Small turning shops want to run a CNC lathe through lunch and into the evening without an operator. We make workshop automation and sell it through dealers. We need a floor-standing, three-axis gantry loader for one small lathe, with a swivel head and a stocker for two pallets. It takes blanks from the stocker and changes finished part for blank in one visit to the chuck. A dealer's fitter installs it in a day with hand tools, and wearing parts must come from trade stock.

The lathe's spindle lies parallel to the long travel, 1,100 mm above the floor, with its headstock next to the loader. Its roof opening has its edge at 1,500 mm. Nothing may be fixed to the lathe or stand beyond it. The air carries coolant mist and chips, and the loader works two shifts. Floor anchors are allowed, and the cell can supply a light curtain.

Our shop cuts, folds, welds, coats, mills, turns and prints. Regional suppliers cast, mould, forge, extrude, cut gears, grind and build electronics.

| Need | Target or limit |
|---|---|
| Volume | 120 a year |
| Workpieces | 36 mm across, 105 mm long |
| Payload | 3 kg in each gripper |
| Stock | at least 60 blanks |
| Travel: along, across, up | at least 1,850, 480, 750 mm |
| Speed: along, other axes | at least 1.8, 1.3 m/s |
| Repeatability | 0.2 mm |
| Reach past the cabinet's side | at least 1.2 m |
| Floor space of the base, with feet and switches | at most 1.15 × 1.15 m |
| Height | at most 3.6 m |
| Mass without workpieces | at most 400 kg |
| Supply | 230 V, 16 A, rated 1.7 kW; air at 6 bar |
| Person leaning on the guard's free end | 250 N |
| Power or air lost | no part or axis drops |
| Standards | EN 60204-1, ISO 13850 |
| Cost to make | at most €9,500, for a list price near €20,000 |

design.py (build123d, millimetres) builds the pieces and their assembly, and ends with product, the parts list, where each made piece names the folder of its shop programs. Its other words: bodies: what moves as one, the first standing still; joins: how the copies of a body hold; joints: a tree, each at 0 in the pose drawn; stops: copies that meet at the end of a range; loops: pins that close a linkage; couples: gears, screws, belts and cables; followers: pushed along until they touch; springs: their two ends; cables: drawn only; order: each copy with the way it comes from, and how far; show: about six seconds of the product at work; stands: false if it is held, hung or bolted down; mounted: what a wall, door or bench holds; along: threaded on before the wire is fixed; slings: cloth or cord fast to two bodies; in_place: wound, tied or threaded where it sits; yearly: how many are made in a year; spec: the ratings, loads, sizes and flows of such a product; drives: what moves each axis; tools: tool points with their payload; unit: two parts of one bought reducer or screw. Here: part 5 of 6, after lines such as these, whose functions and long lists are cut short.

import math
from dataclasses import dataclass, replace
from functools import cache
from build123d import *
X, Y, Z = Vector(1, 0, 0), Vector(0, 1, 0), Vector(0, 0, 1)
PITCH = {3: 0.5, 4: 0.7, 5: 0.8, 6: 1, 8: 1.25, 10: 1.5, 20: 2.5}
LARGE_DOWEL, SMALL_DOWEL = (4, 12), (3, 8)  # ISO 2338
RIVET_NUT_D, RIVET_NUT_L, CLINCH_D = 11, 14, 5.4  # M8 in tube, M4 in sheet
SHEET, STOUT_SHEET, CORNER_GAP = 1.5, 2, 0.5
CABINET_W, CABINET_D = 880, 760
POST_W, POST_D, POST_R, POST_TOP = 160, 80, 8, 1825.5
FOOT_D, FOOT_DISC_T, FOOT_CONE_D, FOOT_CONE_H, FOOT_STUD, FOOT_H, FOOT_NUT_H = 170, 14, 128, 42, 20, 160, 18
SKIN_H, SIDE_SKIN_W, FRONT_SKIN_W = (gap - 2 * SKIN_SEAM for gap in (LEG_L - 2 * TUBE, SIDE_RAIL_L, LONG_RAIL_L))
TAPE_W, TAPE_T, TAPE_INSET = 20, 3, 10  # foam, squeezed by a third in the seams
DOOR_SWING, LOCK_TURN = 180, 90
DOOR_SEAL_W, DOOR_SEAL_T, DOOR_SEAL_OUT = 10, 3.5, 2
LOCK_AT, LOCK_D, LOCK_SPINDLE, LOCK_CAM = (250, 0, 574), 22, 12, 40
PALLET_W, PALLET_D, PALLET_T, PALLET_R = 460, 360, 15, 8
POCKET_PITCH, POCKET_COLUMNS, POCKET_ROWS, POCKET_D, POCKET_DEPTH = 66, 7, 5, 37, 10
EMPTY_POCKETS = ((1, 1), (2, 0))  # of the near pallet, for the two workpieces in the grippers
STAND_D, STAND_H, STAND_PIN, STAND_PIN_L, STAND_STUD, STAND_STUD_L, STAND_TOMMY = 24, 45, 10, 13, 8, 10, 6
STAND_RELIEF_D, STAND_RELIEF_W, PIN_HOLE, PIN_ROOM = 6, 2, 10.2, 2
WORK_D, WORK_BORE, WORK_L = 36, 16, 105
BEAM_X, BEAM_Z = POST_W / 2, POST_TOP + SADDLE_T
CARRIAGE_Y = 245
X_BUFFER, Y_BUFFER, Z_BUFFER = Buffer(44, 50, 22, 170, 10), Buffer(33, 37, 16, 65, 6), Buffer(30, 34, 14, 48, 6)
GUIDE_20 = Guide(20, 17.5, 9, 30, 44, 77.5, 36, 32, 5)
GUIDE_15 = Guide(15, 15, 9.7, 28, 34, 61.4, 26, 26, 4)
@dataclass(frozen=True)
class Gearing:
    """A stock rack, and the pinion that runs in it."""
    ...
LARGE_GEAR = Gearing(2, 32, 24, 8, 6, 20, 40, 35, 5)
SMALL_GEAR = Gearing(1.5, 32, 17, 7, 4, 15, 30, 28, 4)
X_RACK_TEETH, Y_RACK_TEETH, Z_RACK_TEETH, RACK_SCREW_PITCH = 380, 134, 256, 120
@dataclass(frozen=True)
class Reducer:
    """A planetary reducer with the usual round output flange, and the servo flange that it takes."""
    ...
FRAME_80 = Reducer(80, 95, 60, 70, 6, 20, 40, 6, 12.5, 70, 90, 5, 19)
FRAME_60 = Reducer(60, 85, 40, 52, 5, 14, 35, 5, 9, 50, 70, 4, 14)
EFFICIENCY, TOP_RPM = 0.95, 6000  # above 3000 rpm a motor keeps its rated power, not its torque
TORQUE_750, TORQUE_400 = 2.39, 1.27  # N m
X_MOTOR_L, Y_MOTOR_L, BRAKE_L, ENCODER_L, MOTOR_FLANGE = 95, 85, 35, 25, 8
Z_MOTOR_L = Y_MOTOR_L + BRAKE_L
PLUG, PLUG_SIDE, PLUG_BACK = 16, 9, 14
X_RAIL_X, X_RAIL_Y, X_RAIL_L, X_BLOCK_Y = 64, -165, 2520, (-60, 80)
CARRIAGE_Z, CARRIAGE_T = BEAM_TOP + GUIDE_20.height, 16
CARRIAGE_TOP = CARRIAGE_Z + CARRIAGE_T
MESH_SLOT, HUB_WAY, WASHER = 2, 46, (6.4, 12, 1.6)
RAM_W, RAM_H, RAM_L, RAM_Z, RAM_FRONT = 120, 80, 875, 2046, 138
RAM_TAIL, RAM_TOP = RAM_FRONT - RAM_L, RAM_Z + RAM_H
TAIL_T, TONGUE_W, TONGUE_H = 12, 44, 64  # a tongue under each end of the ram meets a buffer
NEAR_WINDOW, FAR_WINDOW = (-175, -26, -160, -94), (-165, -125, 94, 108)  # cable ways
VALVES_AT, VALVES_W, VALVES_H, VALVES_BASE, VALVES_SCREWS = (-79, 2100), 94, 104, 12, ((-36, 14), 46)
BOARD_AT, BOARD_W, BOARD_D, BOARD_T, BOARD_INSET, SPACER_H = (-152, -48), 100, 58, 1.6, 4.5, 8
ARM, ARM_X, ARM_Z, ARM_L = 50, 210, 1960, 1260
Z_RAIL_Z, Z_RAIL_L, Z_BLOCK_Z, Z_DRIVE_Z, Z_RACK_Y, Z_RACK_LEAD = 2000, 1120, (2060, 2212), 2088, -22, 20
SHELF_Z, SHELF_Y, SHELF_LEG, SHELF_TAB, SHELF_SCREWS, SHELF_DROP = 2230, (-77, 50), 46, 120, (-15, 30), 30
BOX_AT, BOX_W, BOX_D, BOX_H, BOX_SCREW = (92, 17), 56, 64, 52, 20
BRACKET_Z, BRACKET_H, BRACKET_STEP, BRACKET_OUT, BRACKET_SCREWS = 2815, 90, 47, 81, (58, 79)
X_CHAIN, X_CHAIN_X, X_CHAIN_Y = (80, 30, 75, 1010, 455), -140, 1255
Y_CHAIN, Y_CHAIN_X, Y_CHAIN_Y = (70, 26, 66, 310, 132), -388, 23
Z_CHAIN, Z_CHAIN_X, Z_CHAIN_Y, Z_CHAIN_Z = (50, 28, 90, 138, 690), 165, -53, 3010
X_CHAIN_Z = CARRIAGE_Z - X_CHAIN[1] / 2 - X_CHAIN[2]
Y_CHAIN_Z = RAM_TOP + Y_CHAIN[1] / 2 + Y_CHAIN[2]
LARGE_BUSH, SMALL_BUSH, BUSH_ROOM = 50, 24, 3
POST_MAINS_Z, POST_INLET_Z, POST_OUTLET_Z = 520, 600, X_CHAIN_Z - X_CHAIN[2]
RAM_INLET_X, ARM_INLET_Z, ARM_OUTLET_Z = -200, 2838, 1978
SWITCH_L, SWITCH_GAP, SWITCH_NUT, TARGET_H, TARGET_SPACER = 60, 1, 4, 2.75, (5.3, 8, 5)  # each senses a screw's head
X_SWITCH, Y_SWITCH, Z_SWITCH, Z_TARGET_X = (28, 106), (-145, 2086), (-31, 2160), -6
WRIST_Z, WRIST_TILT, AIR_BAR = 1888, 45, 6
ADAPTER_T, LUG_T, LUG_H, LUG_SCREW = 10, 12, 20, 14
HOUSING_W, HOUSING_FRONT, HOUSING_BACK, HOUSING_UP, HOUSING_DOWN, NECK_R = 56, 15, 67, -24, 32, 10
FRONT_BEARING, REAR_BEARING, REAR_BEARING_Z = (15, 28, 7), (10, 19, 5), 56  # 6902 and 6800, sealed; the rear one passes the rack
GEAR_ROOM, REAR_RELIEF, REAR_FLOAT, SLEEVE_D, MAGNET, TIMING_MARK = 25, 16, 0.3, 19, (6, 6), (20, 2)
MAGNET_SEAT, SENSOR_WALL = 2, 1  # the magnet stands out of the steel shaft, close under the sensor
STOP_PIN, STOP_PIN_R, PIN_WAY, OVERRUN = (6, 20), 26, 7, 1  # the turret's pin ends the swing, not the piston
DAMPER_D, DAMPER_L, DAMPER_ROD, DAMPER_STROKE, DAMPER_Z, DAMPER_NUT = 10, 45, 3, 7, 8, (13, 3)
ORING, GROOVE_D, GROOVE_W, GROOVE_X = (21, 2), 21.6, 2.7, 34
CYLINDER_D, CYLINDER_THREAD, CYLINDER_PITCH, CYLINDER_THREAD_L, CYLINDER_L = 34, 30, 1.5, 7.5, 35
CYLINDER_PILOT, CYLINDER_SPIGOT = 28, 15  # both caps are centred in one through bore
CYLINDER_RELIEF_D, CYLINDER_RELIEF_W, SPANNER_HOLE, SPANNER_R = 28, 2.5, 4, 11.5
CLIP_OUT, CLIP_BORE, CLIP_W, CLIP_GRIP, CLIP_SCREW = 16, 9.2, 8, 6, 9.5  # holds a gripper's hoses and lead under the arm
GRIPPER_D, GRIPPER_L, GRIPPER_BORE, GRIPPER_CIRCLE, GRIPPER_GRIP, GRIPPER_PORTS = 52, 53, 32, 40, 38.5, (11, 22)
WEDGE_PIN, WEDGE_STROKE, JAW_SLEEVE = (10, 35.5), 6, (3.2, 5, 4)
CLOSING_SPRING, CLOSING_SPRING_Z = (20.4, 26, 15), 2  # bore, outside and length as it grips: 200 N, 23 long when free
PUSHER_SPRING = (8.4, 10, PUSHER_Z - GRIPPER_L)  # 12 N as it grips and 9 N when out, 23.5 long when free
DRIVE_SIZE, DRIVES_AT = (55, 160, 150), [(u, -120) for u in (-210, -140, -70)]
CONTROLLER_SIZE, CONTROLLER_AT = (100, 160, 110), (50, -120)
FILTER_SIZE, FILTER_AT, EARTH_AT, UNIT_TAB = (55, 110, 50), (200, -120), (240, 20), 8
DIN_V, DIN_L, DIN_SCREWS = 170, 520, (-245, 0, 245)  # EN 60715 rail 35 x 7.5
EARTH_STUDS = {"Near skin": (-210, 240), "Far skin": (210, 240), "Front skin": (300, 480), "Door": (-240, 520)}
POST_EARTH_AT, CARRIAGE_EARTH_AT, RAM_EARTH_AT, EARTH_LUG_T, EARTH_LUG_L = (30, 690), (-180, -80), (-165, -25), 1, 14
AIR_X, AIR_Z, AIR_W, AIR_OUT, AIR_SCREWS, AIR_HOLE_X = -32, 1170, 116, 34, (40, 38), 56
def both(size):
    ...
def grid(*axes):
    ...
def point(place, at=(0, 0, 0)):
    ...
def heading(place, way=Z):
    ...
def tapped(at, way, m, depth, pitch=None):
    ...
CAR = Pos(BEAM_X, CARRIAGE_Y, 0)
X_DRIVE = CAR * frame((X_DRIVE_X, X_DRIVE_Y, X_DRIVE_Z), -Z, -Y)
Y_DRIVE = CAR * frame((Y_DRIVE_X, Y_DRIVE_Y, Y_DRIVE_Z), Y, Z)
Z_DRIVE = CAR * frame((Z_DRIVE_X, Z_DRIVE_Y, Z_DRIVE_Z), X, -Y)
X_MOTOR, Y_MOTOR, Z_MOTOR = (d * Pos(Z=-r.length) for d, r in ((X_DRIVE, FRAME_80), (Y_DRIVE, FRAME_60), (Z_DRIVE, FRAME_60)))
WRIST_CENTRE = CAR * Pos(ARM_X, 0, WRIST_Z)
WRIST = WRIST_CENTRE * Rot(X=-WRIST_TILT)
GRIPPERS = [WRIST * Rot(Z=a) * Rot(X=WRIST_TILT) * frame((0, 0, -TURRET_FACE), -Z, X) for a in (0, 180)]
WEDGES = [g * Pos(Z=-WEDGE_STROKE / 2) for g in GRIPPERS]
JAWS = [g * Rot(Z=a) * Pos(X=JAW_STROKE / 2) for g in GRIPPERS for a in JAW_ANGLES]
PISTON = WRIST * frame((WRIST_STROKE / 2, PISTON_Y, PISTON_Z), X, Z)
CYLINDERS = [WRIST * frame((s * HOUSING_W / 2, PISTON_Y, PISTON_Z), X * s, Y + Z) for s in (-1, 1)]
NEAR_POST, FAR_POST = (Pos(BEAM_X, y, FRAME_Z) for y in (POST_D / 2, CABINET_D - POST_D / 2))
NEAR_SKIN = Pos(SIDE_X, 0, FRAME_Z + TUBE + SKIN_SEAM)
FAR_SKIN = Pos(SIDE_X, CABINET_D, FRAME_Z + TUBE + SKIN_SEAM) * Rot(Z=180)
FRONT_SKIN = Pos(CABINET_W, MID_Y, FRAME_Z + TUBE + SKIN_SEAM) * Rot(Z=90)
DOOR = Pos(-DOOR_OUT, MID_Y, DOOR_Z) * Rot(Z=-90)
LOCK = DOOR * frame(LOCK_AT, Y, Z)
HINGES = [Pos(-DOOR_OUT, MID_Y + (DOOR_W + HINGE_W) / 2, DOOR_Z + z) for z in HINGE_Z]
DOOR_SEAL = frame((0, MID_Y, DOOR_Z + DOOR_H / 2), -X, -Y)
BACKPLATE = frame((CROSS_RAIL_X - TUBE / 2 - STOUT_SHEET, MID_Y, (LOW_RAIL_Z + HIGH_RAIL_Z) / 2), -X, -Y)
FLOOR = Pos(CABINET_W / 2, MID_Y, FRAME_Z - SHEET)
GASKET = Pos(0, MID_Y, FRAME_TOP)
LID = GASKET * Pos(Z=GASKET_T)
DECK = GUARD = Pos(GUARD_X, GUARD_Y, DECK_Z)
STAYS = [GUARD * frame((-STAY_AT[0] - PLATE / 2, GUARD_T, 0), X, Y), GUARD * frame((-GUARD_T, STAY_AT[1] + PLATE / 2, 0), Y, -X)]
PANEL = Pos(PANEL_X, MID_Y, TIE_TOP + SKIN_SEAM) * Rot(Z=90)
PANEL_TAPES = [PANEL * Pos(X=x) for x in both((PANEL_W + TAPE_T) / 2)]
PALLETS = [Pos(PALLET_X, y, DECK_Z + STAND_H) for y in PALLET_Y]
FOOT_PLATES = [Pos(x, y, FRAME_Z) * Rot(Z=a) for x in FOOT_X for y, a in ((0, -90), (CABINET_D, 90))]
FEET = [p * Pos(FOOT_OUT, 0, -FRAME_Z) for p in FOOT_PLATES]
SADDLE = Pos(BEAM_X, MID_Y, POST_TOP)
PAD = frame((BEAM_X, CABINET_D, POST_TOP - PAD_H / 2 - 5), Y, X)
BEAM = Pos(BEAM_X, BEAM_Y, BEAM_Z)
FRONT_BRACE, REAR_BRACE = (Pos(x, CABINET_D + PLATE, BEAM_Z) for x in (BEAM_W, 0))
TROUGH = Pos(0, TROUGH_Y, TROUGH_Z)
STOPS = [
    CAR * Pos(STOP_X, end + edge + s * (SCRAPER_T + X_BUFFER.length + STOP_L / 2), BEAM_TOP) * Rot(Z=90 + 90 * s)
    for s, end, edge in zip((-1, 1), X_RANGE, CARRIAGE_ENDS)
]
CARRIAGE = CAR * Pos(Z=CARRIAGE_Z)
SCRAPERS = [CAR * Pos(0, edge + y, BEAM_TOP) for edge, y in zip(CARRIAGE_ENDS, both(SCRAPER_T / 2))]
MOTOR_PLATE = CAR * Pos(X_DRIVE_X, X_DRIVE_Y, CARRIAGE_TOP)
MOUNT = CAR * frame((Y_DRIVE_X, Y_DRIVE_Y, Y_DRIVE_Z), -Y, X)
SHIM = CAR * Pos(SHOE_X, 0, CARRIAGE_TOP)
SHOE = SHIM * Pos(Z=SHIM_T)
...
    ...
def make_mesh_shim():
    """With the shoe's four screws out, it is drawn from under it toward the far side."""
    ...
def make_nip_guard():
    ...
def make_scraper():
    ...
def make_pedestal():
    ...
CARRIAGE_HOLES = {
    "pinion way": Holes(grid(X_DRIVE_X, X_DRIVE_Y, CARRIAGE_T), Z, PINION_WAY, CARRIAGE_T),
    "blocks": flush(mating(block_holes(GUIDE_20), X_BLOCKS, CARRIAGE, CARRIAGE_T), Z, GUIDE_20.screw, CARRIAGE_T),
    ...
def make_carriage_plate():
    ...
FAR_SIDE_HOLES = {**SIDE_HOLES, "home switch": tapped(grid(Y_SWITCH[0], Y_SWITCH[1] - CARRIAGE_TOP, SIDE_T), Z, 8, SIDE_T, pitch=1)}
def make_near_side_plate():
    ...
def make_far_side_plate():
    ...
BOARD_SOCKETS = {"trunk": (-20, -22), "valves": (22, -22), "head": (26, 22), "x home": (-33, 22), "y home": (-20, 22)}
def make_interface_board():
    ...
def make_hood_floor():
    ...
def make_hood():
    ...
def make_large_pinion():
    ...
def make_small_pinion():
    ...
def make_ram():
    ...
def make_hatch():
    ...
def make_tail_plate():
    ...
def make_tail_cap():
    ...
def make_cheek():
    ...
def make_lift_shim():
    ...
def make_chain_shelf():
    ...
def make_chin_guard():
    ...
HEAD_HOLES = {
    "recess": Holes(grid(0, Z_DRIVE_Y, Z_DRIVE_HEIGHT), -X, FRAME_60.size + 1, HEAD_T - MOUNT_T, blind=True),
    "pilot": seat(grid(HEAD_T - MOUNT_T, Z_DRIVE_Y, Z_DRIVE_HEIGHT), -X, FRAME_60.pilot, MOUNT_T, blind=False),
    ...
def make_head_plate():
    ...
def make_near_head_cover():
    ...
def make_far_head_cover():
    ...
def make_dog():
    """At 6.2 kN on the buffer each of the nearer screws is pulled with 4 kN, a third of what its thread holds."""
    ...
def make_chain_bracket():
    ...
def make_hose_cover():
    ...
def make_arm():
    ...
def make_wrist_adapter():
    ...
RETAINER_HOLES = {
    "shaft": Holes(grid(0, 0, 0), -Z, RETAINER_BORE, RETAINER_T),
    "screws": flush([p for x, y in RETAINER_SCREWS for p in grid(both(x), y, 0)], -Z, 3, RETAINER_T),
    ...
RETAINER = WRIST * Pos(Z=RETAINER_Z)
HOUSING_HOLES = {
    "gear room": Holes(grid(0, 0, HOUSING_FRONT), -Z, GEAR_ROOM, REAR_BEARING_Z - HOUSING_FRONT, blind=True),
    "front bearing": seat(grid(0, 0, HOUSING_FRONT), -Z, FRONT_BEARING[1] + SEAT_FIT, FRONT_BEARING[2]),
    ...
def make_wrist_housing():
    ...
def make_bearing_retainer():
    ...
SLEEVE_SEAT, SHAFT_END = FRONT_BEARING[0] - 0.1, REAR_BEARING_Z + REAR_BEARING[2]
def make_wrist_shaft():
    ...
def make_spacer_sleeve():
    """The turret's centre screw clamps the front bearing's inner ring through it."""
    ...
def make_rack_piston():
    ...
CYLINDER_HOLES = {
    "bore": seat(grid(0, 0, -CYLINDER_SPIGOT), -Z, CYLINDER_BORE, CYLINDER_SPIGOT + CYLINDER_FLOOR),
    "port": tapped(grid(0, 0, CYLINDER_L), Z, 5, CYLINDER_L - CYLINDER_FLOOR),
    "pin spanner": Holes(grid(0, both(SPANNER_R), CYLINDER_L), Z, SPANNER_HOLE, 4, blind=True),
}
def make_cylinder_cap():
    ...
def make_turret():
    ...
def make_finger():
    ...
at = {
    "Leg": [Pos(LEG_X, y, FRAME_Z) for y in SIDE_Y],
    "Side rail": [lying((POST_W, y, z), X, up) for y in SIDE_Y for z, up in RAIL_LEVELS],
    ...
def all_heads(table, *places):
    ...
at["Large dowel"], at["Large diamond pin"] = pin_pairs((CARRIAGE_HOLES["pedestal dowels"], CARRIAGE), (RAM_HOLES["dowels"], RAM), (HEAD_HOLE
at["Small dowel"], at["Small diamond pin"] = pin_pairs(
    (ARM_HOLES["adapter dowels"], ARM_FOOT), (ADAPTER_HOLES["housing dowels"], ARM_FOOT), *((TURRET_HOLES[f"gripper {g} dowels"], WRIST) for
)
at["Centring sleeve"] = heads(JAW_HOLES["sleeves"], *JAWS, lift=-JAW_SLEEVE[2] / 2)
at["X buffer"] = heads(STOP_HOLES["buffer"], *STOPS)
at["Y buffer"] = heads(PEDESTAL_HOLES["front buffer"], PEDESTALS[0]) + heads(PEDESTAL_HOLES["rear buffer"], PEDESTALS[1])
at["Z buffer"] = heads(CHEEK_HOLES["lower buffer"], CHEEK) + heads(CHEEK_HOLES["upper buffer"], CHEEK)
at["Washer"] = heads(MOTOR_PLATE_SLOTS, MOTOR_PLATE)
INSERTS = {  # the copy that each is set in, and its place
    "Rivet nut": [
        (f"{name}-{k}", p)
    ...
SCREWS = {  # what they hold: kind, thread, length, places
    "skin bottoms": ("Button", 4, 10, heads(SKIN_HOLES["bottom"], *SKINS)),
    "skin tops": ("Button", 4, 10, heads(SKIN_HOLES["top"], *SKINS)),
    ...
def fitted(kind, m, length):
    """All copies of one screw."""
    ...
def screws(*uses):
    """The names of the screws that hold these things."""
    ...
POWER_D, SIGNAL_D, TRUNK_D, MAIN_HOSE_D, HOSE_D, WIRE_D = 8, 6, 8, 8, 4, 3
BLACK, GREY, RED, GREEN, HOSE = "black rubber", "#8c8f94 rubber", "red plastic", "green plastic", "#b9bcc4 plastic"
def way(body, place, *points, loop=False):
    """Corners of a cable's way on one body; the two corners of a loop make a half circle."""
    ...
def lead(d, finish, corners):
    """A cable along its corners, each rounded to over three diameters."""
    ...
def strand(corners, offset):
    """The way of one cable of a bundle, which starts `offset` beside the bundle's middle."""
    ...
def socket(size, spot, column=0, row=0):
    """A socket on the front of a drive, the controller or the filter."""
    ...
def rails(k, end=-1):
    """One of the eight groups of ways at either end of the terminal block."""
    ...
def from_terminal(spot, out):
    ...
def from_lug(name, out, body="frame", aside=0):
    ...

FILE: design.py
def robot_wiring():
    post_y, x_run, y_top, y_run = CABINET_D - POST_D / 2, BEAM_X + X_CHAIN_X, Y_CHAIN_Z + Y_CHAIN[2], Y_CHAIN_Z - Y_CHAIN[2]
    x_top, riser_y, z_foot, z_drop = X_CHAIN_Z + X_CHAIN[2], -140, Z_CHAIN_X - Z_CHAIN[2], Z_CHAIN_X + Z_CHAIN[2]
    x_bundle = (
        way("frame", Pos(), (BEAM_X, 620, POST_INLET_Z), (BEAM_X, post_y, POST_INLET_Z), (BEAM_X, post_y, POST_OUTLET_Z), (x_run, post_y, POST_OUTLET_Z))
        + way("frame", X_LOOP, *grid(-X_CHAIN[2], both(X_CHAIN[2]), 0), loop=True)
        + way("carriage", CAR, (X_CHAIN_X, riser_y, x_top), (X_CHAIN_X, riser_y, CARRIAGE_TOP + 30))
    )

    def rising(column, layer, z):
        """One of the ten leads of the X chain, up to the height z beside the carriage."""
        *corners, (body, end, _) = strand(x_bundle, Vector(9.5 * (layer - 0.5), 0, 9.5 * (column - 1.5)))
        return corners + [(body, Vector(end.X, end.Y, z), False)]

    def from_drive(k, column):
        start = socket(DRIVE_SIZE, DRIVES_AT[k], column, -1)
        return way("frame", BACKPLATE, start, start + Z * 68, start + Z * 68 + Y * 200)

    def y_chain(y):
        return way("carriage", CAR, *grid(Y_CHAIN_X - Y_CHAIN[2], y, (y_top, y_run)), loop=True)

    def onto_board(name, z):
        return way("carriage", BOARD, (*BOARD_SOCKETS[name], z), (*BOARD_SOCKETS[name], BOARD_T))

    leads = []
    for column, (d, plug_at, finish) in enumerate(((POWER_D, power_plug, BLACK), (SIGNAL_D, encoder_plug, BLACK))):
        p = plug_at(FRAME_80, X_MOTOR_L)
        to_motor = way("carriage", X_MOTOR, p + Y * (75 + 18 * column), p + Y * PLUG / 2)
        leads.append(lead(d, finish, from_drive(0, column) + rising(1, 1 - column, to_motor[0][1].Z) + to_motor))
        p = plug_at(FRAME_60, Y_MOTOR_L)
        to_motor = way("carriage", Y_MOTOR, p + X * (38 - 8 * column), p + X * PLUG / 2)
        leads.append(lead(d, finish, from_drive(1, column) + rising(3 * column, 1, to_motor[0][1].Z) + to_motor))
        p, lane, up = plug_at(FRAME_60, Z_MOTOR_L), 8 * column - 4, rising(2, column, y_top)
        turn, level = Y_CHAIN_X + Y_CHAIN[3] + 6 + 9 * column, point(Z_MOTOR, p).Z
        over = way("carriage", CAR, (turn, up[-1][1].Y - CARRIAGE_Y, y_top), (turn, lane, y_top)) + y_chain(lane)
        inside = way("ram", CAR, (RAM_INLET_X + 2, lane, y_run), (RAM_INLET_X + 2, lane, level)) + way("ram", Z_MOTOR, p - Z * (70 - 25 * column), p - Z * PLUG / 2)
        leads.append(lead(d, GREY, from_drive(2, column) + up + over + inside))

    to_board = onto_board("trunk", 34)
    leads.append(lead(TRUNK_D, GREY, from_terminal(rails(3), 222) + rising(3, 0, to_board[0][1].Z) + to_board))

    *chain, (_, corner, _), _ = rising(2, 1.7, y_top)
    aside = way("carriage", Pos(), (corner.X, CARRIAGE_Y - 20, corner.Z))
    leads.append(lead(WIRE_D, GREEN, from_terminal(rails(3, 1), 190) + chain + aside + from_lug("Carriage plate", CARRIAGE_Z - corner.Z, "carriage")[::-1]))
    lane, up = 9.5, rising(1, -0.7, y_top)
    over = way("carriage", CAR, (-55, up[-1][1].Y - CARRIAGE_Y, y_top), (-55, lane, y_top)) + y_chain(lane)
    aside = way("ram", CAR, (RAM_INLET_X - 40, lane, y_run), (RAM_INLET_X - 20, lane, RAM_TOP + 26))
    leads.append(lead(WIRE_D, GREEN, from_terminal(rails(4, 1), 200) + up + over + aside + from_lug("Ram", 26, "ram")[::-1]))

    hole_x = AIR_HOLE_X - AIR_X
    supply = way("frame", AIR_UNIT, (AIR_W / 2, 0, AIR_OUT), (hole_x, 0, AIR_OUT), (hole_x, 0, -POST_D / 2), (hole_x, -200, -POST_D / 2))
    supply += way("frame", Pos(), (BEAM_X, POST_D / 2, 750), (BEAM_X, POST_D / 2, POST_INLET_Z), (BEAM_X, 200, POST_INLET_Z))
    leads.append(lead(MAIN_HOSE_D, HOSE, supply + rising(0, 0, VALVES_AT[1] - 70) + way("carriage", VALVES, VALVES_INLET + Z * 28, VALVES_INLET)))
    for aside, spot in ((Z * -7, rails(5)), (Z * 7, rails(5) + X * 6)):  # pressure switch and dump valve
        leads.append(lead(WIRE_D, GREY, strand(supply, aside) + from_terminal(spot, 208)[::-1]))

    outlet = point(CAR.inverse() * VALVES, VALVES_OUTLET)
    turn_x = ARM_X + ARM / 2 + BRACKET_OUT - 20
    arm_bundle = (
        way("carriage", CAR, outlet, (outlet.X, outlet.Y, y_top), (outlet.X, Y_CHAIN_Y, y_top))
        + y_chain(Y_CHAIN_Y)
        + way("ram", CAR, (-40, Y_CHAIN_Y, y_run), (30, Z_CHAIN_Y, y_run), (z_foot, Z_CHAIN_Y, y_run))
        + way("arm", Z_LOOP, *grid(-Z_CHAIN[2], both(Z_CHAIN[2]), 0), loop=True)
        + way("arm", CAR, (z_drop, Z_CHAIN_Y, ARM_INLET_Z), (turn_x, Z_CHAIN_Y, ARM_INLET_Z), (turn_x, 0, ARM_INLET_Z), (ARM_X, 0, ARM_INLET_Z))
    )

    def leaving(column, layer):
        """One of the ten leads of the arm, out by the side opposite to its layer, and down through that side's clip."""
        exit_x = ARM_X + math.copysign(ARM / 2 + CLIP_OUT + 3, layer - 0.5)
        out = way("arm", CAR, (ARM_X, 0, ARM_OUTLET_Z), (exit_x, 0, ARM_OUTLET_Z), (exit_x, 0, ARM_Z - ADAPTER_T - 12))
        return strand(arm_bundle + out, Vector(4.6 * (column - 1.5), 4.6 * (layer - 0.5), 0))

    into = lambda body, elbow, run=18: way(body, elbow, (12 + run, 0, 6.5), (12, 0, 6.5))
    round_wrist = lambda *points: way("arm", WRIST_CENTRE, *points)
    over_turret = lambda *points: way("turret", WRIST_CENTRE, *points)
    # A gripper's two hoses and its lead are clipped on the side that it swings through. From the clip they are just long enough
    # for the gripper that points down, and end 40 above the blanks. Their spiral wrap is left out
    for corners in (
        leaving(3, 0)[:-1] + round_wrist((-69, 66, 56)) + into("arm", ELBOWS[0]),
        leaving(3, 1)[:-1] + round_wrist((69, 66, 56)) + into("arm", ELBOWS[1]),
        leaving(2, 0) + into("turret", ELBOWS[2], 30),
        leaving(1, 0) + into("turret", ELBOWS[3], 30),
        leaving(2, 1) + over_turret((30, -66, 40), (-26, -66, 40)) + into("turret", ELBOWS[4], 14),
        leaving(1, 1) + over_turret((20, -77, 31), (-25, -77, 31)) + into("turret", ELBOWS[5], 13),
        leaving(0, 1)[:-1] + into("arm", NOZZLE, 30),
    ):
        leads.append(lead(HOSE_D, HOSE, corners))

    to_switches = lambda k, side, run: way("turret", GRIPPERS[k], (side * run, -28, 6), (side * 10, -24, 6))
    for k, corners in enumerate((
        leaving(1.5, -0.65) + to_switches(0, -1, 40),
        leaving(1.5, 1.65) + over_turret((20, -60, 44), (-30, -60, 44)) + to_switches(1, 1, 30),
        leaving(2.4, -0.75)[:-1] + way("arm", SENSOR, (-46, 0, 9), (-14, 0, 9)),
    )):
        (_, foot, _), *rest = corners[7:]
        from_box = way("ram", Pos(), *grid(foot.X, (CARRIAGE_Y + BOX_AT[1] - BOX_D / 2, foot.Y), SHELF_Z + 30 - 6 * k))
        leads.append(lead(WIRE_D, GREY, from_box + rest))
    lane, from_board = Y_CHAIN_Y + 20, onto_board("head", 28)[::-1]
    over = way("carriage", CAR, (-80, -26, y_top + 23), (-58, 0, y_top + 9), (-58, lane, y_top + 7), (-95, lane, y_top))
    to_box = way("ram", CAR, (30, lane, y_run), (30, lane - 10, SHELF_Z + 20), (BOX_AT[0] - BOX_W / 2, lane - 10, SHELF_Z + 20))
    leads.append(lead(HOSE_D, GREY, from_board + over + y_chain(lane) + to_box))
    leads.append(lead(HOSE_D, GREY, onto_board("valves", 26)[::-1] + way("carriage", VALVES, (-22, 192, 24), (-22, 39, 24))))
    window_y, tip = sum(FAR_WINDOW[2:]) / 2, SWITCH_L + 4
    for name, switch, x, run in (("x home", SWITCHES[0], -135, 60), ("y home", SWITCHES[1], Y_SWITCH[0], 14)):
        start, to_board = way("carriage", switch, (0, 0, tip), (0, 0, tip + run)), onto_board(name, 32)
        rise = way("carriage", CAR, (x, start[1][1].Y - CARRIAGE_Y, 2150), (x, window_y, 2210), (x, window_y, to_board[0][1].Z))
        leads.append(lead(WIRE_D, BLACK, start + rise + to_board))
    (x, y), beside = BOX_AT, SHELF_Y[1] + 12
    to_box = way("ram", CAR, (x, *Z_SWITCH), (x, beside, Z_SWITCH[1]), (x, beside, SHELF_Z + 20), (x, y + BOX_D / 2, SHELF_Z + 20))
    leads.append(lead(WIRE_D, BLACK, way("ram", SWITCHES[2], (0, 0, tip)) + to_box))
    return leads


# ---------------------------------------------------------------- assembly

if __name__ == "__main__":
    assembly = Compound(children=[
        NEAR_POST * make_near_post(),  # Near post-1
        FAR_POST * make_far_post(),  # Far post-1
        *[p * make_leg() for p in at["Leg"]],  # Leg
        *[p * make_side_rail() for p in at["Side rail"]],  # Side rail
        *[p * make_long_rail() for p in at["Long rail"]],  # Long rail
        *[p * make_rear_rail() for p in at["Rear rail"]],  # Rear rail
        *[p * make_post_tie() for p in at["Post tie"]],  # Post tie
        SADDLE * make_saddle(),  # Saddle-1
        PAD * make_brace_pad(),  # Brace pad-1
        *[p * make_foot_plate() for p in FOOT_PLATES],  # Foot plate
        *[p * make_gusset() for p in at["Gusset"]],  # Gusset
        *[p * make_foot_disc() for p in FEET],  # Foot disc
        *[p * make_foot_cone() for p in FEET],  # Foot cone
        *[p * make_foot_stud() for p in FEET],  # Foot stud
        *[p * make_nut(FOOT_STUD, 30, FOOT_NUT_H) for p in at["Foot nut"]],  # Foot nut
        FLOOR * make_cabinet_floor(),  # Cabinet floor-1
        NEAR_SKIN * make_near_skin(),  # Near skin-1
        FAR_SKIN * make_far_skin(),  # Far skin-1
        FRONT_SKIN * make_front_skin(),  # Front skin-1
        *[p * make_skin_seal(SIDE_SKIN_W) for p in (NEAR_SKIN, FAR_SKIN)],  # Side seal
        FRONT_SKIN * make_skin_seal(FRONT_SKIN_W),  # Front seal-1
        DOOR * make_door(),  # Door-1
        *[p * make_hinge_foot() for p in HINGES],  # Hinge foot
        *[p * make_hinge_leaf() for p in HINGES],  # Hinge leaf
        LOCK * make_lock(),  # Door lock-1
        LOCK * make_lock_spindle(),  # Lock spindle-1
        DOOR_SEAL * make_door_seal(),  # Door seal-1
        LOCK * Pos(Z=SHEET) * make_nut(LOCK_D, 27, 5),  # Lock nut-1
        LOCK * Pos(Z=LOCK_REACH) * make_lock_cam(),  # Lock tongue-1
        GASKET * make_roof_gasket(),  # Roof gasket-1
        LID * make_rear_lid(),  # Rear lid-1
        DECK * make_deck(),  # Deck-1
        GUARD * make_guard(),  # Guard-1
        *[p * make_guard_stay() for p in STAYS],  # Guard stay
        PANEL * make_post_panel(),  # Post panel-1
        *[p * make_panel_tape() for p in PANEL_TAPES],  # Panel tape
        *[p * make_pallet_post() for p in at["Pallet post"]],  # Pallet post
        *[p * make_pallet() for p in PALLETS],  # Pallet
        *[p * make_workpiece() for p in at["Workpiece"]],  # Workpiece
        BACKPLATE * make_backplate(),  # Backplate-1
        BACKPLATE * Pos(*DRIVES_AT[0]) * make_plate_unit(DRIVE_SIZE, 10),  # Large servo drive-1
        *[BACKPLATE * Pos(*spot) * make_plate_unit(DRIVE_SIZE, 6) for spot in DRIVES_AT[1:]],  # Small servo drive
        BACKPLATE * Pos(*CONTROLLER_AT) * make_plate_unit(CONTROLLER_SIZE),  # Motion controller-1
        BACKPLATE * Pos(*FILTER_AT) * make_plate_unit(FILTER_SIZE),  # Line filter-1
        *[p * make_earth_lug() for p in LUGS.values()],  # Earth lug
        *[p * make_round(4, 10) for p in STUDS],  # Earth stud
        *[p * Pos(Z=SHEET + EARTH_LUG_T) * make_stop_nut() for p in STUDS],  # Earth nut
        BACKPLATE * Pos(0, DIN_V) * make_din_rail(),  # DIN rail-1
        *[p * make_din_unit("Breaker") for p in at["Breaker"]],  # Breaker
        *[p * make_din_unit("Contactor") for p in at["Contactor"]],  # Contactor
        *[p * make_din_unit("Safety relay") for p in at["Safety relay"]],  # Safety relay
        *[p * make_din_unit("Power supply") for p in at["Power supply"]],  # Power supply
        *[p * make_din_unit("Brake relay") for p in at["Brake relay"]],  # Brake relay
        *[p * make_din_unit("Link master") for p in at["Link master"]],  # Link master
        *[p * make_din_unit("Terminal block") for p in at["Terminal block"]],  # Terminal block
        INLET * make_panel_unit(60, 20, 48, 40),  # Mains inlet-1
        ISOLATOR * make_panel_unit(66, 55, 40, 18, True),  # Isolator-1
        LATHE_SOCKET * make_panel_unit(40, 26, 26, 6),  # Lathe socket-1
        GUARD_SOCKET * make_panel_unit(40, 20, 16, 12),  # Guard socket-1
        *[p * make_air_filter() for p in VENTS],  # Air filter
        FAN_PLACE * make_fan(),  # Fan-1
        *[p * make_stop_nut() for p in all_heads(FAN_HOLES, FAN_PLACE)],  # Fan nut
        STOP_BUTTON * make_panel_unit(68, 52, 40, 24, True),  # Stop button-1
        FRONT_STOP * make_panel_unit(68, 52, 40, 24),  # Front stop button-1
        PENDANT * make_panel_unit(56, 30, 28, 8, True),  # Pendant socket-1
        AIR_UNIT * make_air_unit(),  # Air unit-1
        *[p * make_bush(LARGE_BUSH) for p in LARGE_BUSHES],  # Large grommet
        *[p * make_bush(SMALL_BUSH) for p in SMALL_BUSHES],  # Small grommet
        BEAM * make_beam(),  # Beam-1
        *[p * make_slot_nut() for p in at["Slot nut"]],  # Slot nut
        FRONT_BRACE * make_front_brace(),  # Front brace-1
        REAR_BRACE * make_rear_brace(),  # Rear brace-1
        TROUGH * make_chain_trough(),  # Chain trough-1
        *[p * make_rail(GUIDE_20, X_RAIL_L) for p in X_RAILS],  # X rail
        X_RACK * make_rack(LARGE_GEAR, X_RACK_TEETH),  # X rack-1
        *[p * make_stop_block() for p in STOPS],  # Stop block
        *[p * make_buffer(X_BUFFER) for p in at["X buffer"]],  # X buffer
        *[p * make_buffer(Y_BUFFER) for p in at["Y buffer"]],  # Y buffer
        *[p * make_buffer(Z_BUFFER) for p in at["Z buffer"]],  # Z buffer
        *[p * make_home_switch() for p in SWITCHES],  # Home switch
        *[p * make_nut(8, 13, SWITCH_NUT) for p in at["Switch nut"]],  # Switch nut
        *[p * make_ring(*TARGET_SPACER) for p in at["Target spacer"]],  # Target spacer
        X_LOOP * make_chain(X_CHAIN, "outer"),  # X chain-1
        Y_LOOP * make_chain(Y_CHAIN, "inner"),  # Y chain-1
        Z_LOOP * make_chain(Z_CHAIN, "side"),  # Z chain-1
        CARRIAGE * make_carriage_plate(),  # Carriage plate-1
        *[p * make_guide_block(GUIDE_20) for p in X_BLOCKS],  # Large guide block
        *[p * make_guide_block(GUIDE_15) for p in Y_BLOCKS + Z_BLOCKS],  # Small guide block
        *[p * make_pedestal() for p in PEDESTALS],  # Pedestal
        MOTOR_PLATE * make_motor_plate(),  # Motor plate-1
        MOUNT * make_drive_mount(),  # Drive mount-1
        SHOE * make_drive_shoe(),  # Drive shoe-1
        SHIM * make_mesh_shim(),  # Mesh shim-1
        NIP_GUARD * make_nip_guard(),  # Nip guard-1
        *[p * make_scraper() for p in SCRAPERS],  # Scraper
        X_DRIVE * make_reducer_housing(FRAME_80),  # Large reducer housing-1
        X_DRIVE * make_reducer_output(FRAME_80),  # Large reducer output-1
        X_DRIVE * make_reducer_input(FRAME_80),  # Large reducer input-1
        Y_DRIVE * make_reducer_housing(FRAME_60),  # Small reducer housing-1
        Y_DRIVE * make_reducer_output(FRAME_60),  # Small reducer output-1
        Y_DRIVE * make_reducer_input(FRAME_60),  # Small reducer input-1
        Z_DRIVE * make_reducer_housing(FRAME_60),  # Small reducer housing-2
        Z_DRIVE * make_reducer_output(FRAME_60),  # Small reducer output-2
        Z_DRIVE * make_reducer_input(FRAME_60),  # Small reducer input-2
        X_PINION * make_large_pinion(),  # Large pinion-1
        *[p * make_small_pinion() for p in SMALL_PINIONS],  # Small pinion
        X_MOTOR * make_motor_case(FRAME_80, X_MOTOR_L),  # X motor case-1
        X_MOTOR * make_stator(FRAME_80, X_MOTOR_L),  # X stator-1
        X_MOTOR * make_rotor(FRAME_80, X_MOTOR_L),  # X rotor-1
        X_MOTOR * Pos(Z=-X_MOTOR_L) * make_encoder(FRAME_80),  # X encoder-1
        Y_MOTOR * make_motor_case(FRAME_60, Y_MOTOR_L),  # Y motor case-1
        Y_MOTOR * make_stator(FRAME_60, Y_MOTOR_L),  # Y stator-1
        Y_MOTOR * make_rotor(FRAME_60, Y_MOTOR_L),  # Y rotor-1
        Y_MOTOR * Pos(Z=-Y_MOTOR_L) * make_encoder(FRAME_60),  # Y encoder-1
        Z_MOTOR * make_motor_case(FRAME_60, Z_MOTOR_L),  # Z motor case-1
        Z_MOTOR * make_stator(FRAME_60, Y_MOTOR_L),  # Z stator-1
        Z_MOTOR * make_rotor(FRAME_60, Y_MOTOR_L, BRAKE_L),  # Z rotor-1
        Z_MOTOR * make_brake(),  # Z brake-1
        Z_MOTOR * Pos(Z=-Z_MOTOR_L) * make_encoder(FRAME_60),  # Z encoder-1
        NEAR_SIDE * make_near_side_plate(),  # Near side plate-1
        FAR_SIDE * make_far_side_plate(),  # Far side plate-1
        VALVES * make_valve_manifold(),  # Valve manifold-1
        HOOD * make_hood_floor(),  # Hood floor-1
        *[p * make_ring(3.2, 6, SPACER_H) for p in at["Board spacer"]],  # Board spacer
        BOARD * make_interface_board(),  # Interface board-1
        HOOD * make_hood(),  # Hood-1
        RAM * make_ram(),  # Ram-1
        HATCH * make_hatch(),  # Hatch-1
        *[p * make_rail(GUIDE_15, RAM_L) for p in Y_RAILS],  # Y rail
        Y_RACK * make_rack(SMALL_GEAR, Y_RACK_TEETH),  # Y rack-1
        TAIL * make_tail_plate(),  # Tail plate-1
        TAIL * Pos(Z=TAIL_T) * make_tail_cap(),  # Tail cap-1
        HEAD * make_head_plate(),  # Head plate-1
        CHEEK * make_cheek(),  # Cheek-1
        *[p * make_lift_shim() for p in LIFT_SHIMS],  # Lift shim
        CHIN * make_chin_guard(),  # Chin guard-1
        HEAD * make_near_head_cover(),  # Near head cover-1
        HEAD * make_far_head_cover(),  # Far head cover-1
        SHELF * make_chain_shelf(),  # Chain shelf-1
        BOX * make_junction_box(),  # Junction box-1
        ARM_FOOT * make_arm(),  # Arm-1
        Z_RAIL * make_rail(GUIDE_15, Z_RAIL_L),  # Z rail-1
        Z_RACK * make_rack(SMALL_GEAR, Z_RACK_TEETH),  # Z rack-1
        *[p * make_dog() for p in DOGS],  # Dog
        BRACKET * make_chain_bracket(),  # Chain bracket-1

        BRACKET * make_hose_cover(),  # Hose cover-1
        ARM_FOOT * make_wrist_adapter(),  # Wrist adapter-1
        NOZZLE * make_elbow(25),  # Air nozzle-1
        *[p * make_hose_clip() for p in CLIPS],  # Hose clip
        WRIST * make_wrist_housing(),  # Wrist housing-1
        WRIST * Pos(Z=HOUSING_FRONT) * make_inner_ring(*FRONT_BEARING),  # Front bearing inner-1
        WRIST * Pos(Z=HOUSING_FRONT) * make_outer_ring(*FRONT_BEARING),  # Front bearing outer-1
        WRIST * Pos(Z=REAR_BEARING_Z) * make_inner_ring(*REAR_BEARING),  # Rear bearing inner-1
        WRIST * Pos(Z=REAR_BEARING_Z) * make_outer_ring(*REAR_BEARING),  # Rear bearing outer-1
        RETAINER * make_bearing_retainer(),  # Bearing retainer-1
        WRIST * make_wrist_shaft(),  # Wrist shaft-1
        WRIST * make_spacer_sleeve(),  # Spacer sleeve-1
        WRIST * Pos(Z=SHAFT_END - MAGNET_SEAT) * make_round(*MAGNET),  # Shaft magnet-1
        WRIST * Pos(-STOP_PIN_R, 0, -STOP_PIN[1] / 2) * make_dowel(*STOP_PIN),  # Stop pin-1
        *[p * make_damper_body() for p in DAMPERS],  # Damper body
        *[p * make_damper_rod() for p in at["Damper rod"]],  # Damper rod
        *[p * make_nut(DAMPER_D, *DAMPER_NUT) for p in at["Damper nut"]],  # Damper nut
        PISTON * make_rack_piston(),  # Rack piston-1
        *[PISTON * Pos(Z=z) * make_o_ring() for z in both(GROOVE_X)],  # Piston seal
        *[p * make_cylinder_cap() for p in CYLINDERS],  # Cylinder cap
        *[p * make_elbow() for p in ELBOWS],  # Elbow fitting
        SENSOR * make_wrist_sensor(),  # Wrist sensor-1
        WRIST * make_turret(),  # Turret-1
        *[p * make_gripper_body() for p in GRIPPERS],  # Gripper body
        *[p * make_gripper_piston() for p in WEDGES],  # Gripper piston
        *[p * Pos(Z=CLOSING_SPRING_Z) * make_ring(*CLOSING_SPRING) for p in GRIPPERS],  # Closing spring
        *[p * make_pusher() for p in GRIPPERS],  # Pusher
        *[p * Pos(Z=GRIPPER_L) * make_ring(*PUSHER_SPRING) for p in GRIPPERS],  # Pusher spring
        *[p * make_jaw() for p in JAWS],  # Gripper jaw
        *[p * make_finger() for p in at["Finger"]],  # Finger
        *[p * make_dowel(*LARGE_DOWEL) for p in at["Large dowel"]],  # Large dowel
        *[p * make_dowel(*SMALL_DOWEL) for p in at["Small dowel"]],  # Small dowel
        *[p * make_diamond_pin(*LARGE_DOWEL) for p in at["Large diamond pin"]],  # Large diamond pin
        *[p * make_diamond_pin(*SMALL_DOWEL) for p in at["Small diamond pin"]],  # Small diamond pin
        *[p * make_ring(*JAW_SLEEVE) for p in at["Centring sleeve"]],  # Centring sleeve
        *[p * make_ring(*WASHER) for p in at["Washer"]],  # Washer
        *[p * make_rivet_nut() for _, p in INSERTS["Rivet nut"]],  # Rivet nut
        *[p * make_clinch_nut() for _, p in INSERTS["Clinch nut"]],  # Clinch nut
        *fitted("Button", 4, 6),  # Button screw M4x6
        *fitted("Button", 4, 8),  # Button screw M4x8
        *fitted("Button", 4, 10),  # Button screw M4x10
        *fitted("Button", 4, 35),  # Button screw M4x35
        *fitted("Button", 5, 10),  # Button screw M5x10
        *fitted("Button", 6, 12),  # Button screw M6x12
        *fitted("Button", 8, 20),  # Button screw M8x20
        *fitted("Cap", 3, 10),  # Cap screw M3x10
        *fitted("Cap", 3, 12),  # Cap screw M3x12
        *fitted("Cap", 3, 16),  # Cap screw M3x16
        *fitted("Cap", 4, 12),  # Cap screw M4x12
        *fitted("Cap", 4, 16),  # Cap screw M4x16
        *fitted("Cap", 4, 20),  # Cap screw M4x20
        *fitted("Cap", 4, 30),  # Cap screw M4x30
        *fitted("Cap", 4, 45),  # Cap screw M4x45
        *fitted("Cap", 5, 12),  # Cap screw M5x12
        *fitted("Cap", 5, 16),  # Cap screw M5x16
        *fitted("Cap", 5, 20),  # Cap screw M5x20
        *fitted("Cap", 6, 16),  # Cap screw M6x16
        *fitted("Cap", 6, 20),  # Cap screw M6x20
        *fitted("Cap", 6, 25),  # Cap screw M6x25
        *fitted("Cap", 6, 30),  # Cap screw M6x30
        *fitted("Cap", 6, 35),  # Cap screw M6x35
        *fitted("Cap", 6, 40),  # Cap screw M6x40
        *fitted("Cap", 6, 50),  # Cap screw M6x50
        *fitted("Cap", 8, 16),  # Cap screw M8x16
        *fitted("Cap", 8, 25),  # Cap screw M8x25
        *fitted("Cap", 8, 30),  # Cap screw M8x30
        *fitted("Countersunk", 8, 25),  # Countersunk screw M8x25
        *fitted("Set", 4, 6),  # Set screw M4x6
        *fitted("Set", 5, 6),  # Set screw M5x6
        *fitted("Set", 5, 10),  # Set screw M5x10
    ])

# ---------------------------------------------------------------- product

STEEL, SHEET_STEEL, PLATE_ALLOY, PROFILE_ALLOY = "mild steel S235", "steel DC01", "aluminium 6061-T6", "aluminium 6063-T6"
FRAME_GREY, YELLOW, ANODISED = "#a6a8b6 paint", "#ffc62e paint", "#b9bcca anodised aluminium"
UP, DOWN, FRONT, REAR, NEAR, FAR = Z, -Z, X, -X, -Y, Y


def made(material, finish, *names):
    return {name: {"folder": name.lower().replace(" ", "_"), "material": material, "finish": finish} for name in names}


def threaded(material, finish, name, *threads):
    return {name: {**made(material, finish, name)[name], "threads": sum(threads, [])}}


def bought(what, material, finish, grams, *threads, **more):
    return {"bought": what, "material": material, "finish": finish, "grams": grams, "threads": sum(threads, []), **more}


def female(*tables):
    holes = [h for table in tables for h in (table.values() if isinstance(table, dict) else [table]) if h.pitch]
    return [{"male": False, "d": h.d, "pitch": h.pitch, "from": p, "to": p - h.way * h.thread} for h in holes for p in h.at]


def male(d, pitch, z0, z1):
    return [{"male": True, "d": d, "pitch": pitch, "from": [0, 0, z0], "to": [0, 0, z1]}]


def servo(axis, what, grams):
    parts = (("motor case", "aluminium", "#7d827e paint"), ("stator", "copper", "copper"), ("rotor", "steel", "steel"), ("encoder", "PA6", "black plastic"), ("brake", "steel", "blackened steel"))
    return {f"{axis} {part}": bought(what, material, finish, g) for (part, material, finish), g in zip(parts, grams)}


def reducer(size, r, grams):
    what = f"planetary reducer PLE{r.size}, {r.ratio}:1, keyed shaft, clamp hub"
    return {
        f"{size} reducer housing": bought(what, "steel", "#8f948f paint", grams[0], female(reducer_holes(r))),
        f"{size} reducer output": bought(what, "steel", "steel", grams[1]),
        f"{size} reducer input": bought(what, "steel", "steel", grams[2], female(clamp_thread(r))),
    }


def cable_chain(chain, grams):
    return bought(f"cable chain {chain[1]} x {chain[0]}, R{chain[2]}, with strain-relief ends", "PA6", "black plastic", grams, flexible=True)


def end_damper(b, grams):
    what = f"elastomer end damper {b.d} x {b.length}, stroke {b.stroke}, {b.joules} J, stud M{b.stud}"
    return bought(what, "TPU", "black rubber", grams, male(b.stud, PITCH[b.stud], 0, -b.stud_l))


def locating_pin(size, grams):
    return bought("diamond dowel pin %d x %d, hardened and ground, shank s6 for a hole of H7" % size, "bearing steel 100Cr6", "steel", grams)


def foam_tape(width, thickness, grams):
    return bought(f"self-adhesive closed-cell NBR foam tape {width} x {thickness}, cut to length", "foam", "#55575e rubber", grams)


def some(name, *numbers):
    return [f"{name}-{k}" for k in numbers]


def every(name, count=0):
    return some(name, *range(1, (count or len(at[name])) + 1))


def one(*names):
    return [f"{name}-1" for name in names]


def pins(size, *numbers):
    return some(f"{size} dowel", *numbers) + some(f"{size} diamond pin", *numbers)


def put(copies, side=None, travel=60):
    copies = [copies if copies[0] == "@" or copies[-1].isdigit() else f"{copies}-1"] if isinstance(copies, str) else copies
    return {"put": copies} if side is None else {"put": copies, "from": side, "travel": travel}


def fasten(use, side):
    return put(screws(use), side, SCREWS[use][2] + 30)


def reach_in(copies, *path):
    return {"put": copies, "path": list(path)}


def fit(copies, use, side, travel=60):
    return [put(copies, side, travel), fasten(use, side)]


def group(name, *steps):
    return {"group": name, "steps": list(steps)}


def inserts(host):
    return [f"{name}-{k}" for name, copies in INSERTS.items() for k, (copy, _) in enumerate(copies, 1) if copy == host]


def set_in(name, host=""):
    """The steps that set these inserts, one for each side that they come from."""
    found = [(f"{name}-{k}", heading(p)) for k, (copy, p) in enumerate(INSERTS[name], 1) if copy.startswith(host)]
    steps = [put([copy for copy, toward in found if toward == side], side, 20) for side in (UP, DOWN, FRONT, REAR, NEAR, FAR)]
    return [step for step in steps if step["put"]]


def earthed(name):
    """The steps that fit a piece's earth lug."""
    k, side = list(LUGS).index(name) + 1, heading(LUGS[name])
    if name in EARTH_STUDS:
        return [put(f"Earth stud-{k}", -side), put(f"Earth lug-{k}", side), put(f"Earth nut-{k}", side)]
    return fit(f"Earth lug-{k}", f"{name} earth", side)


def slide(name, on, moves, place, axis, limits, **more):
    return {"name": name, "type": "slide", "on": on, "moves": moves, "at": point(place), "axis": axis, "range": limits, **more}


def emptied(g):
    """Jaws and pusher run their whole stroke only without a workpiece."""
    return {"after": {f"work {g}": WORK_L}}


def hinge(name, on, moves, place, **more):
    return {"name": name, "type": "hinge", "on": on, "moves": moves, "at": point(place), "axis": heading(place), **more}


@dataclass(frozen=True)
class Drive:
    """A servo axis: the body that carries it, its reducer and pinion, and what its motor gives."""

    body: str
    place: Location
    size: str
    copy: int
    reducer: Reducer
    gear: Gearing
    sense: int
    torque: float

    @property
    def force(self):
        return 1000 * self.torque * self.reducer.ratio * EFFICIENCY / self.gear.radius

    @property
    def speed(self):
        return TOP_RPM / 60 / self.reducer.ratio * self.gear.teeth * self.gear.pitch


AXES = {
    "X": Drive("carriage", X_DRIVE, "Large", 1, FRAME_80, LARGE_GEAR, -1, TORQUE_750),
    "Y": Drive("carriage", Y_DRIVE, "Small", 1, FRAME_60, SMALL_GEAR, 1, TORQUE_400),
    "Z": Drive("ram", Z_DRIVE, "Small", 2, FRAME_60, SMALL_GEAR, -1, TORQUE_400),
}


def of_drive(axis, *parts):
    return [f"{AXES[axis].size} {part}-{AXES[axis].copy}" for part in parts]


def drive_shell(axis):
    return of_drive(axis, "reducer housing") + one(f"{axis} motor case", f"{axis} stator", f"{axis} encoder") + one("Z brake") * (axis == "Z")


def build_drive(axis, plate):
    out, use = heading(AXES[axis].place), axis.lower()
    return [
        put(of_drive(axis, "reducer housing", "reducer output", "reducer input")),
        *fit(drive_shell(axis)[1:] + one(f"{axis} rotor"), f"{use} motor", -out),
        fasten(f"{use} clamp", heading(AXES[axis].place, X)),
        *fit(plate, f"{use} reducer", out),
        put(of_drive(axis, "pinion"), out),
        fasten(f"{use} pinion", heading(AXES[axis].place, X)),
    ]


FOOT_UNIT = "bolt-down levelling foot M20 x 120, captive stud, disc 170 with anchor holes"
HINGE_UNIT, LOCK_UNIT = f"lift-off cabinet hinge 80, opens {DOOR_SWING} degrees", "quarter-turn cabinet lock with friction ring, long spindle"
DAMPER_UNIT = f"hydraulic shock absorber M{DAMPER_D} x 1, stroke {DAMPER_STROKE}, 5.9 J from 0.05 m/s, spring return, nose serves as stop"
GRIPPER_UNIT = (
    "three-jaw gripper with pneumatic cylinder, bore 32, stroke 6, each jaw moves 3, with closing spring 200 N, "
    "sprung centre pusher 9 to 15 N and two position switches"
)
WRIST_AXIS = heading(WRIST)
JAW_NUMBERS = [(k, (k + 2) // 3) for k in range(1, 7)]  # jaw and its gripper
WELDS = (  # MIG fillet welds, ground flush under deck and floor
    [(f"Side rail-{k}", end) for k in (1, 2) for end in ("Near post-1", "Leg-1")]
    + [(f"Side rail-{k}", end) for k in (3, 4) for end in ("Far post-1", "Leg-2")]
    + [(f"Long rail-{k}", end) for k in (1, 2) for end in every("Leg")]
    + [(f"Long rail-{k + 2}", f"Side rail-{k + side}") for k in (1, 2) for side in (0, 2)]
    + [(tube, post) for tube in every("Rear rail") + every("Post tie") + one("Saddle") for post in one("Near post", "Far post")]
    + [("Brace pad-1", "Far post-1")]
    + [(piece, upright) for k, upright in enumerate(one("Near post", "Far post") + every("Leg"), 1) for piece in [f"Foot plate-{k}", *some("Gusset", 2 * k - 1, 2 * k)]]
    + [(f"Gusset-{k}", f"Foot plate-{(k + 1) // 2}") for k in range(1, 9)]
)
piston_force = lambda bore: AIR_BAR / 10 * math.pi * bore**2 / 4
EMPTY_POCKET = point(PALLETS[0], (*(k * POCKET_PITCH for k in EMPTY_POCKETS[0]), PALLET_T - POCKET_DEPTH))
TO_POCKET = EMPTY_POCKET - point(at["Workpiece"][0], (0, 0, WORK_L))

product = {
    "name": "Gantry loader with part stocker",
    "yearly": 120,
    "pieces": {
        **made(STEEL, FRAME_GREY, "Near post", "Far post", "Leg", "Side rail", "Long rail", "Rear rail", "Post tie", "Saddle", "Brace pad"),
        **made(STEEL, FRAME_GREY, "Gusset", "Rear lid", "Front brace", "Rear brace"),
        **threaded(STEEL, FRAME_GREY, "Foot plate", female(FOOT_PLATE_HOLES)),
        **threaded(STEEL, FRAME_GREY, "Deck", female(DECK_HOLES)),
        **made(SHEET_STEEL, FRAME_GREY, "Cabinet floor", "Near skin", "Far skin", "Front skin", "Door", "Chain trough", "Chain shelf", "Hatch"),
        **made("rubber NBR", "black rubber", "Roof gasket"),
        **made("structural steel S355", YELLOW, "Guard", "Guard stay"),
        **made(STEEL, "zinc steel", "Scraper", "Nip guard", "Chin guard"),
        **made("stainless steel 304", "stainless steel", "Mesh shim", "Lift shim"),
        **made(SHEET_STEEL, YELLOW, "Post panel", "Hood", "Near head cover", "Far head cover", "Chain bracket", "Hose cover"),
        **made("galvanised steel DX51D", "zinc steel", "Backplate"),
        **threaded("free-cutting steel 11SMnPb30", "zinc steel", "Pallet post", male(STAND_STUD, PITCH[STAND_STUD], -STAND_RELIEF_W, -STAND_STUD_L)),
        **made("phenolic laminate", "#5e2f26 plastic", "Pallet"),
        **made(PROFILE_ALLOY, ANODISED, "Beam", "Ram", "Arm"),
        **made(PLATE_ALLOY, ANODISED, "Stop block", "Pedestal", "Motor plate", "Drive mount", "Drive shoe", "Near side plate"),
        **threaded(PLATE_ALLOY, ANODISED, "Carriage plate", female(CARRIAGE_HOLES)),
        **threaded(PLATE_ALLOY, ANODISED, "Far side plate", female(FAR_SIDE_HOLES)),
        **threaded(PLATE_ALLOY, ANODISED, "Head plate", female(HEAD_HOLES)),
        **made(PLATE_ALLOY, ANODISED, "Hood floor", "Tail plate", "Cheek", "Dog", "Wrist adapter", "Turret"),
        **threaded(PLATE_ALLOY, ANODISED, "Bearing retainer", female(RETAINER_HOLES)),
        **threaded(PLATE_ALLOY, ANODISED, "Wrist housing", female(HOUSING_HOLES)),
        **threaded(PLATE_ALLOY, "#1e1e20 anodised", "Cylinder cap", male(CYLINDER_THREAD, CYLINDER_PITCH, -CYLINDER_RELIEF_W, -CYLINDER_SPIGOT), female(CYLINDER_HOLES)),
        **made("alloy steel 42CrMo4", "blackened steel", "Wrist shaft", "Finger"),
        **made("stainless steel 303", "stainless steel", "Rack piston", "Spacer sleeve"),
        **made("PA12", YELLOW, "Tail cap"),
        **made("FR4", "green plastic", "Interface board"),
        "Workpiece": bought("turning blank 36 x 105, bored 16", "steel", "#1c1c1e paint", 670, prop=True),
        "Foot disc": bought(FOOT_UNIT, "steel", "#e08a52 paint", 2400),
        "Foot cone": bought(FOOT_UNIT, "steel", "chrome", 2200),
        "Foot stud": bought(FOOT_UNIT, "steel", "zinc steel", 320, male(FOOT_STUD, PITCH[FOOT_STUD], 70, FOOT_H)),
        "Foot nut": {"bought": "ISO4032 M20", "finish": "zinc steel"},
        "Hinge foot": bought(HINGE_UNIT, "zinc", "black paint", 55),
        "Hinge leaf": bought(HINGE_UNIT, "zinc", "black paint", 110, female(HINGE_LEAF_HOLES)),
        "Door lock": bought(LOCK_UNIT, "zinc", "chrome", 40, male(LOCK_D, 1.5, 0, 18)),
        "Lock spindle": bought(LOCK_UNIT, "zinc", "chrome", 70, female(LOCK_HOLES)),
        "Door seal": foam_tape(DOOR_SEAL_W, DOOR_SEAL_T, 14),
        "Side seal": foam_tape(TAPE_W, TAPE_T, 23),
        "Front seal": foam_tape(TAPE_W, TAPE_T, 23),
        "Panel tape": foam_tape(TAPE_W, TAPE_T, 3),
        "Air filter": bought("louvred cabinet filter 120 with mat, IP54", "ABS", "light grey plastic", 90, female(VENT_HOLES)),
        "Lock nut": bought("lock nut M22 x 1.5", "steel", "zinc steel", 10, female(tapped(grid(0, 0, 5), Z, LOCK_D, 5, 1.5))),
        "Lock tongue": bought("tongue 40 for a quarter-turn lock", "steel", "zinc steel", 18),
        "Large servo drive": bought("AC servo drive 230 V 750 W, 5 A rated, 15 A peak, with braking resistor, dynamic brake and safe torque off", "PC", "dark grey plastic", 1400),
        "Small servo drive": bought("AC servo drive 230 V 400 W, 2.8 A rated, 8.5 A peak, with braking resistor, dynamic brake and safe torque off", "PC", "dark grey plastic", 1100),
        "Motion controller": bought("three-axis motion controller 24 V 12 W with 32 I/O and fieldbus", "PC", "light grey plastic", 900),
        "Line filter": bought("line filter 250 V 16 A", "steel", "zinc steel", 450),
        "Earth lug": bought("toothed earth ring lug M4, angled, for 2.5 mm2", "copper", "tin", 3),
        "Earth stud": {"bought": "STUD M4x10", "finish": FRAME_GREY},
        "Earth nut": {"bought": "ISO10511 M4", "finish": "zinc steel"},
        "Fan nut": {"bought": "ISO10511 M4", "finish": "zinc steel"},
        "Target spacer": bought("steel spacer 8 x 5.3 x 5", "steel", "zinc steel", 1),
        "Washer": {"bought": "ISO7089 M6", "finish": "zinc steel"},
        "Clinch nut": {"bought": "CLINCH M4", "finish": "zinc steel"},
        "Rivet nut": bought("blind rivet nut M8, knurled, small head", "steel", "zinc steel", 5, female(tapped(grid(0, 0, -RIVET_NUT_L), -Z, 8, 8))),
        "DIN rail": bought("mounting rail EN 60715 35 x 7.5", "steel", "zinc steel", 190),
        "Breaker": bought("circuit breaker 2-pole C16 230 V", "PA6", "white plastic", 220),
        "Contactor": bought("contactor 18 A, coil 24 V DC", "PA6", "light grey plastic", 480),
        "Safety relay": bought("safety relay 24 V, category 4, six two-channel inputs, monitored reset, instant and delayed outputs", "PA6", "yellow plastic", 290),
        "Link master": bought("IO-Link master 24 V, four ports, with fieldbus", "PA6", "grey plastic", 120),
        "Power supply": bought("rail power supply 230 V to 24 V 5 A", "aluminium", "aluminium", 600),
        "Brake relay": bought("relay 24 V 6 A with socket", "PA6", "blue plastic", 70),
        "Terminal block": bought("terminal block, 24 ways, 2.5 mm2, with earth ways and fused 24 V ways", "PA6", "grey plastic", 240),
        "Mains inlet": bought("mains inlet IEC 60309 230 V 16 A", "PA6", "blue plastic", 150, female(PANEL_UNIT_HOLES)),
        "Isolator": bought("main switch 230 V 20 A in its box", "PC", "red plastic", 250),
        "Lathe socket": bought("16-pin socket for the lathe's signals 24 V", "aluminium", "grey paint", 120, female(PANEL_UNIT_HOLES)),
        "Guard socket": bought("8-pin socket for the cell's light curtain or gate switch and for the reset button 24 V", "aluminium", "grey paint", 80, female(PANEL_UNIT_HOLES)),
        "Fan": bought("fan 92 x 25, 24 V 3 W", "PBT-GF30", "black plastic", 100, female(FAN_HOLES)),
        "Stop button": bought("emergency stop button in its box, two NC contacts 24 V", "PC", "red plastic", 180),
        "Front stop button": bought("emergency stop button in its box, two NC contacts 24 V", "PC", "red plastic", 180, female(PANEL_UNIT_HOLES)),
